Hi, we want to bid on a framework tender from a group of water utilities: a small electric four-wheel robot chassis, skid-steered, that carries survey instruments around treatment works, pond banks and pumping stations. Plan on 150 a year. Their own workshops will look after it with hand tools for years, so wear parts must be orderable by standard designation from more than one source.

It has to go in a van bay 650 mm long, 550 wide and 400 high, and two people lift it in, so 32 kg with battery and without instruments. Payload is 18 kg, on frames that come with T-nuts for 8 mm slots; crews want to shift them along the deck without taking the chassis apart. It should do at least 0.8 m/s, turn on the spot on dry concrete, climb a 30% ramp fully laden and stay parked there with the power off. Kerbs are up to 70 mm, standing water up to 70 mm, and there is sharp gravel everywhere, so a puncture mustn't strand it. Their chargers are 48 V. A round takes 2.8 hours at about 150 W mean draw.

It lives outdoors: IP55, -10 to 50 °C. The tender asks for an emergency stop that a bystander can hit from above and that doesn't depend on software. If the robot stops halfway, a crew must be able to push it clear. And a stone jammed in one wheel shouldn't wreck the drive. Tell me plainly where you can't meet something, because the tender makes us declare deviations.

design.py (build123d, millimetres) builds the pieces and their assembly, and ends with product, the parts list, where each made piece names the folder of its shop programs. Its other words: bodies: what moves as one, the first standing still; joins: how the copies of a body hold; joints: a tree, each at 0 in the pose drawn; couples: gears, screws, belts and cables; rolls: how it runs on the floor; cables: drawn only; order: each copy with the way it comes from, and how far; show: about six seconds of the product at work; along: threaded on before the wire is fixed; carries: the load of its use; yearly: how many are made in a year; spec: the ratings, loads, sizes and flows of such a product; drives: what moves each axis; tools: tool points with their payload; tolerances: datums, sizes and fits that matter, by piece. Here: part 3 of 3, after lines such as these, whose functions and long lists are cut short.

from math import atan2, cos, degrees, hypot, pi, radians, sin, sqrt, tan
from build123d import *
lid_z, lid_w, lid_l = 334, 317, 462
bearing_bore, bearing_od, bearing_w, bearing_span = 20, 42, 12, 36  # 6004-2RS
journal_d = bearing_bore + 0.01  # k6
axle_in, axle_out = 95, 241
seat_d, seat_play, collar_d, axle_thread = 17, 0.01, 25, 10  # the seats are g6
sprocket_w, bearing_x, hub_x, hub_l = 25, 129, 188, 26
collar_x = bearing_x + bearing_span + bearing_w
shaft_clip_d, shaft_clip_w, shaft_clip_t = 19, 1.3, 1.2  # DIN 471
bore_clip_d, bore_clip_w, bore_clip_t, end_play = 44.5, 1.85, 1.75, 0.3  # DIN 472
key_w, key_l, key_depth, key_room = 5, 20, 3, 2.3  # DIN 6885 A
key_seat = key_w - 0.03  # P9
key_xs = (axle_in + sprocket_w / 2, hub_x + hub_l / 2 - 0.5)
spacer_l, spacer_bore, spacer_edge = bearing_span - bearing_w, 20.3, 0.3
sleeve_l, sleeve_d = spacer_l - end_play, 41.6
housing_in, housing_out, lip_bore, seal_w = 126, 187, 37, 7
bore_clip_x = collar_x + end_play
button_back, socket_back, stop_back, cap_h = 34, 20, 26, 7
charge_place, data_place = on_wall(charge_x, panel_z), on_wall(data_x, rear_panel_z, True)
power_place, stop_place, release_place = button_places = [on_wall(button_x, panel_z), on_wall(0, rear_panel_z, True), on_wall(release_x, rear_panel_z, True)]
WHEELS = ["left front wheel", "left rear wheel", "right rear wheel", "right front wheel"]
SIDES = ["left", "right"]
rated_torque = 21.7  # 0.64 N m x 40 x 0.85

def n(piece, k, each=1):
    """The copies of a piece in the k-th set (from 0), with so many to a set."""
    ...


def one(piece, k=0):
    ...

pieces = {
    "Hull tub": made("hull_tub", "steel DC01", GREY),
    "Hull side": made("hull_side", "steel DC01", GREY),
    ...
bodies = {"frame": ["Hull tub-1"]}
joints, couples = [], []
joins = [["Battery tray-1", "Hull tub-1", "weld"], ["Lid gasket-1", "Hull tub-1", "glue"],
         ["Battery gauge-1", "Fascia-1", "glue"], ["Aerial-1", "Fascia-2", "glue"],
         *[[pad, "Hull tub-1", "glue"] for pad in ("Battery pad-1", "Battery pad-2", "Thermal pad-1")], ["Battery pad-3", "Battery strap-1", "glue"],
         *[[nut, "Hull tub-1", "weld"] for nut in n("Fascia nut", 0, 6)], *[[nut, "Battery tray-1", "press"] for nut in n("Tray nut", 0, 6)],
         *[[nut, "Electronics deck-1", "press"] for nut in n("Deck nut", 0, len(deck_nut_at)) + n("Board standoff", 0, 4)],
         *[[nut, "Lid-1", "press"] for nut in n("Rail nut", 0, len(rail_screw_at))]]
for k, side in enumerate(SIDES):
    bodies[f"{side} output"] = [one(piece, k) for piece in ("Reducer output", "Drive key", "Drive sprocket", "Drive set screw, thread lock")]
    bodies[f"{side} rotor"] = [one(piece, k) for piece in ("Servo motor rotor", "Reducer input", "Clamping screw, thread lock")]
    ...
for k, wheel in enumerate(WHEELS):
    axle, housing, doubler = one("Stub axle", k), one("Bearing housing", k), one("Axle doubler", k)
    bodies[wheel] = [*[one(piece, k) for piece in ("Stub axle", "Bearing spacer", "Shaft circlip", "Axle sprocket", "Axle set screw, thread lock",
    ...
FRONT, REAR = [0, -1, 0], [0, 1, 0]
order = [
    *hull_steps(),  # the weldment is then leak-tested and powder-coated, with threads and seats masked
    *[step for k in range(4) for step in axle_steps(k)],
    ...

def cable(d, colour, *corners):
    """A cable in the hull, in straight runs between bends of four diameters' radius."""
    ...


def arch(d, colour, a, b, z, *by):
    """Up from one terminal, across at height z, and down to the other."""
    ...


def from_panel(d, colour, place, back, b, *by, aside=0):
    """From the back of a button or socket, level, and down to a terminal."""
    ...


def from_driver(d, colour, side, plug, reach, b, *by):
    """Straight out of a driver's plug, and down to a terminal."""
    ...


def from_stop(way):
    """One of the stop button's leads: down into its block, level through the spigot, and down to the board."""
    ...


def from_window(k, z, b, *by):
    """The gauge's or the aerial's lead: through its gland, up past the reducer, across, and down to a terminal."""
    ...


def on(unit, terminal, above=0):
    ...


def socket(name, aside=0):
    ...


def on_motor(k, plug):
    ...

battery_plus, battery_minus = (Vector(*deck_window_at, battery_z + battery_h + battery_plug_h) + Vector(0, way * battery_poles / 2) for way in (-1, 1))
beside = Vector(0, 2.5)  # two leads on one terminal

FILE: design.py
# Supply rails
#   48 V, 30 A: battery (BMS) - main fuse - contactor - distribution block - both servo drivers, 15 A peak each; 4 and 2.5 mm2
#   48 V, 3 A: logic fuse - power button - converter and precharge relay; 0.75 mm2
#   54.6 V, 5 A: charging socket - diode - charging fuse - battery (BMS), and back by the converter's minus terminal; 1.5 mm2.
#     The diode keeps the socket dead without a charger
#   12 V, 5 A: converter - diode on the board - controller board, which passes 1 A to the data socket and 1 A through the stop button.
#     With a flat battery the data socket takes 12 V in, up to 1 A, from the pack that stays in the van
#   5 V and 3.3 V, 0.3 A: regulators on the board, for receiver, gauge, processor and CAN
# Loads and inputs
#   each motor: its driver's bridge, 4 x 0.75 mm2.  Each encoder: its driver's encoder input, one shielded cable
#   each brake: the board's switch Q5, 2 x 0.34 mm2.  Brake resistor: the left driver's chopper
#   contactor coil: the board's switch Q1.  Precharge: the board's relay K1 and resistor, into the distribution block
#   emergency stop: normally closed, 0.34 mm2, in series with both brakes, both drivers' safe torque off inputs, and the coils of contactor and relay.
#     So it takes the torque away and closes the brakes by wire alone, whatever the motors feed back into the bus
#   brake release button: 12 V from ahead of the stop button to both brakes while it is held, 0.22 mm2, so that the robot can be pushed
#   drivers and data socket: CAN.  Receiver: SBUS, with its aerial outside the hull.  Gauge: a serial line
# Plugs at the board, all polarised: 12 V inlet Micro-Fit 2, stop button XH 2, contactor coil SL 2, precharge VH 2, drivers XH 5, data XH 4,
#   receiver XH 3, gauge MicroClasp 3, brakes PH 2, release button PH 3. Leads that share a plug have the same pins
# Plugs, cable ties, and the single cores of a sheathed cable are not drawn
cables = [
    arch(4.2, "red", battery_plus, on("fuses", "in"), 294),
    arch(4.2, "red", on("fuses", "main"), on("contactor", "in"), 307),
    arch(4.2, "red", on("contactor", "out"), on("block", "plus 3"), 307),
    arch(4.2, "black", battery_minus, on("block", "minus 4"), 294),
    from_driver(3.4, "red", "left", "plus", 30, on("block", "plus 1")),
    from_driver(3.4, "black", "left", "minus", 30, on("block", "minus 1"), (-50, 18, 310), (-10, -22, 310)),
    from_driver(3.4, "red", "right", "plus", 20, on("block", "plus 4")),
    from_driver(3.4, "black", "right", "minus", 20, on("block", "minus 2"), (70, -32, 314)),
    cable(4, "white", on("left driver", "resistor"), on("left driver", "resistor", 20), on("resistor", "leads", 28), on("resistor", "leads")),
    from_panel(2, "red", power_place, button_back, on("fuses", "logic"), aside=3),
    from_panel(2, "red", power_place, button_back, on("converter", "plus") - beside, (7, -170), (-18, -125), aside=-3),
    from_panel(2.5, "red", charge_place, socket_back, on("diode", "in"), aside=-3),
    arch(2.5, "red", on("diode", "out"), on("fuses", "charge"), 291),
    from_panel(2.5, "black", charge_place, socket_back, on("converter", "minus") - beside, aside=3),
    arch(2.5, "black", on("block", "minus 3"), on("converter", "minus") + beside, 287, (30, -29), (-45, -29)),
    arch(3.5, "grey", on("converter", "out"), socket("supply"), 294),
    *[from_stop(way) for way in (-1, 1)],
    *[from_panel(1.4, "grey", release_place, button_back, socket("release", way * 2), aside=way * 3) for way in (-1, 1)],
    arch(3.5, "grey", on("contactor", "coil"), socket("coil"), 316),
    arch(2, "red", on("converter", "plus") + beside, socket("precharge", -2), 298),
    arch(2, "orange", on("block", "plus 2"), socket("precharge", 2), 284, (20, -14), (-24, -14)),
    from_driver(4, "blue", "left", "control", 105, socket("left driver")),
    from_driver(4, "blue", "right", "control", 24, socket("right driver"), (78, -10, 293)),
    from_panel(4, "blue", data_place, socket_back, socket("data")),
    *[arch(1.4, colour, on("receiver", "signal") + Vector(0, 2.5 * k), socket("receiver") + Vector(0, 2.5 * k), 280) for k, colour in ((-1, "red"), (0, "black"), (1, "white"))],
    from_window(0, 321, socket("gauge")),
    from_window(1, 280, on("receiver", "aerial")),
    *[from_driver(6, "orange", side, "motor", 37, on_motor(k, "power")) for k, side in enumerate(SIDES)],
    *[from_driver(5, "green", side, "encoder", 26, on_motor(k, "encoder")) for k, side in enumerate(SIDES)],
    *[arch(3, "grey", socket(f"{side} brake"), on_motor(k, "brake"), 316) for k, side in enumerate(SIDES)],
]

product = {
    "name": "Four-wheel skid-steer robot chassis",
    "yearly": 150,
    "pieces": pieces,
    "bodies": bodies,
    "joins": joins,
    "joints": joints,
    "couples": couples,
    # The drivers limit the peak, for the sake of reducer and chains
    "drives": [{"joint": f"{side} drive", "by": [one("Servo motor case", k), one("Servo motor rotor", k)], "rated": rated_torque, "peak": 44, "speed": 450, "brake": True}
               for k, side in enumerate(SIDES)],
    "rolls": {"along": FRONT, "wheels": [[wheel, one("Tyre", k)] for k, wheel in enumerate(WHEELS)], "driven_by": "left front wheel"},
    # The payload bolts to both rails; its point lies on the lid between them
    "tools": [{"on": "Lid-1", "at": [0, 0, lid_z], "payload_kg": 18}],
    "carries": [{"on": n("Rail", 0, 2), "newtons": 180}],
    "tolerances": {
        "Stub axle": {"general": "ISO 2768-mK", "datums": [[collar_d / 2 - 1, 0, collar_x - axle_in], [-journal_d / 2, 0, bearing_x + bearing_w / 2 - axle_in]], "features": [
            {"at": [journal_d / 2, 0, bearing_x + bearing_w / 2 - axle_in], "size": [-0.008, 0.005], "ra": 0.8},  # 20 k6
            *[{"at": [(seat_play - seat_d) / 2, 0, x - axle_in], "size": [-0.007, 0.004], "ra": 0.8} for x in key_xs],  # 17 g6
            {"at": [collar_d / 2, 0, housing_out - seal_w / 2 - axle_in], "size": "h9", "ra": 0.4},
            {"at": [(shaft_clip_d + journal_d) / 4, 0, bearing_x - shaft_clip_w - axle_in], "place": 0.05},  # with the spacer's 0.03 the circlip always has room
            *[{"at": [seat_d / 2 - key_depth / 2, way * key_seat / 2, x - axle_in], "place": 0.015} for x in key_xs for way in (-1, 1)]]},
        "Bearing spacer": {"general": "ISO 2768-mK", "datums": [[collar_d / 2 - 1, 0, 0]], "features": [
            {"at": [collar_d / 2 - 1, 0, spacer_l], "place": 0.03}, {"at": [spacer_bore / 2, 0, spacer_l / 2], "size": "H11"}]},
        "Bearing sleeve": {"general": "ISO 2768-mK", "datums": [[sleeve_d / 2 - 1, 0, 0]], "features": [
            {"at": [sleeve_d / 2 - 1, 0, sleeve_l], "place": 0.05}, {"at": [sleeve_d / 2, 0, sleeve_l / 2], "size": "h11"}]},
        "Bearing housing": {"general": "ISO 2768-mK", "datums": [[lip_bore / 2 + 1, 0, bearing_x - housing_in]], "features": [
            {"at": [bearing_od / 2, 0, bearing_x + bearing_w / 2 - housing_in], "size": "H7"},
            {"at": [(bearing_od + bore_clip_d) / 4, 0, bore_clip_x + bore_clip_w - housing_in], "place": 0.05}]},
        "Wheel hub": {"general": "ISO 2768-mK", "features": [{"at": [-seat_d / 2, 0, hub_l / 2], "size": "H7"}]}},
    "cables": cables,
    "order": order,
    "show": [{"move": {"left drive": 360, "right drive": 360}, "seconds": 2}, {"move": {"left drive": -180, "right drive": -180}, "seconds": 2.5},
             {"move": {"left drive": 0, "right drive": 0}, "seconds": 1.5}],
    # Heat: of 150 W some 60 stay inside. Drivers, resistor and drives pass theirs to the hull's metal, whose 0.65 m2 rise 6 K;
    # the battery lies on the floor by its thermal pad and keeps near that, 57 C in air of 50 C
    "spec": {"size": [490, 590, 350], "grams": 32000, "volts": 48, "watts": 150, "run_hours": 2.8, "ip": 55, "use": "vehicle, outdoor", "celsius": [-10, 50],
             "loads": [{"joint": f"{side} drive", "newton_metres": rated_torque} for side in SIDES]},
}
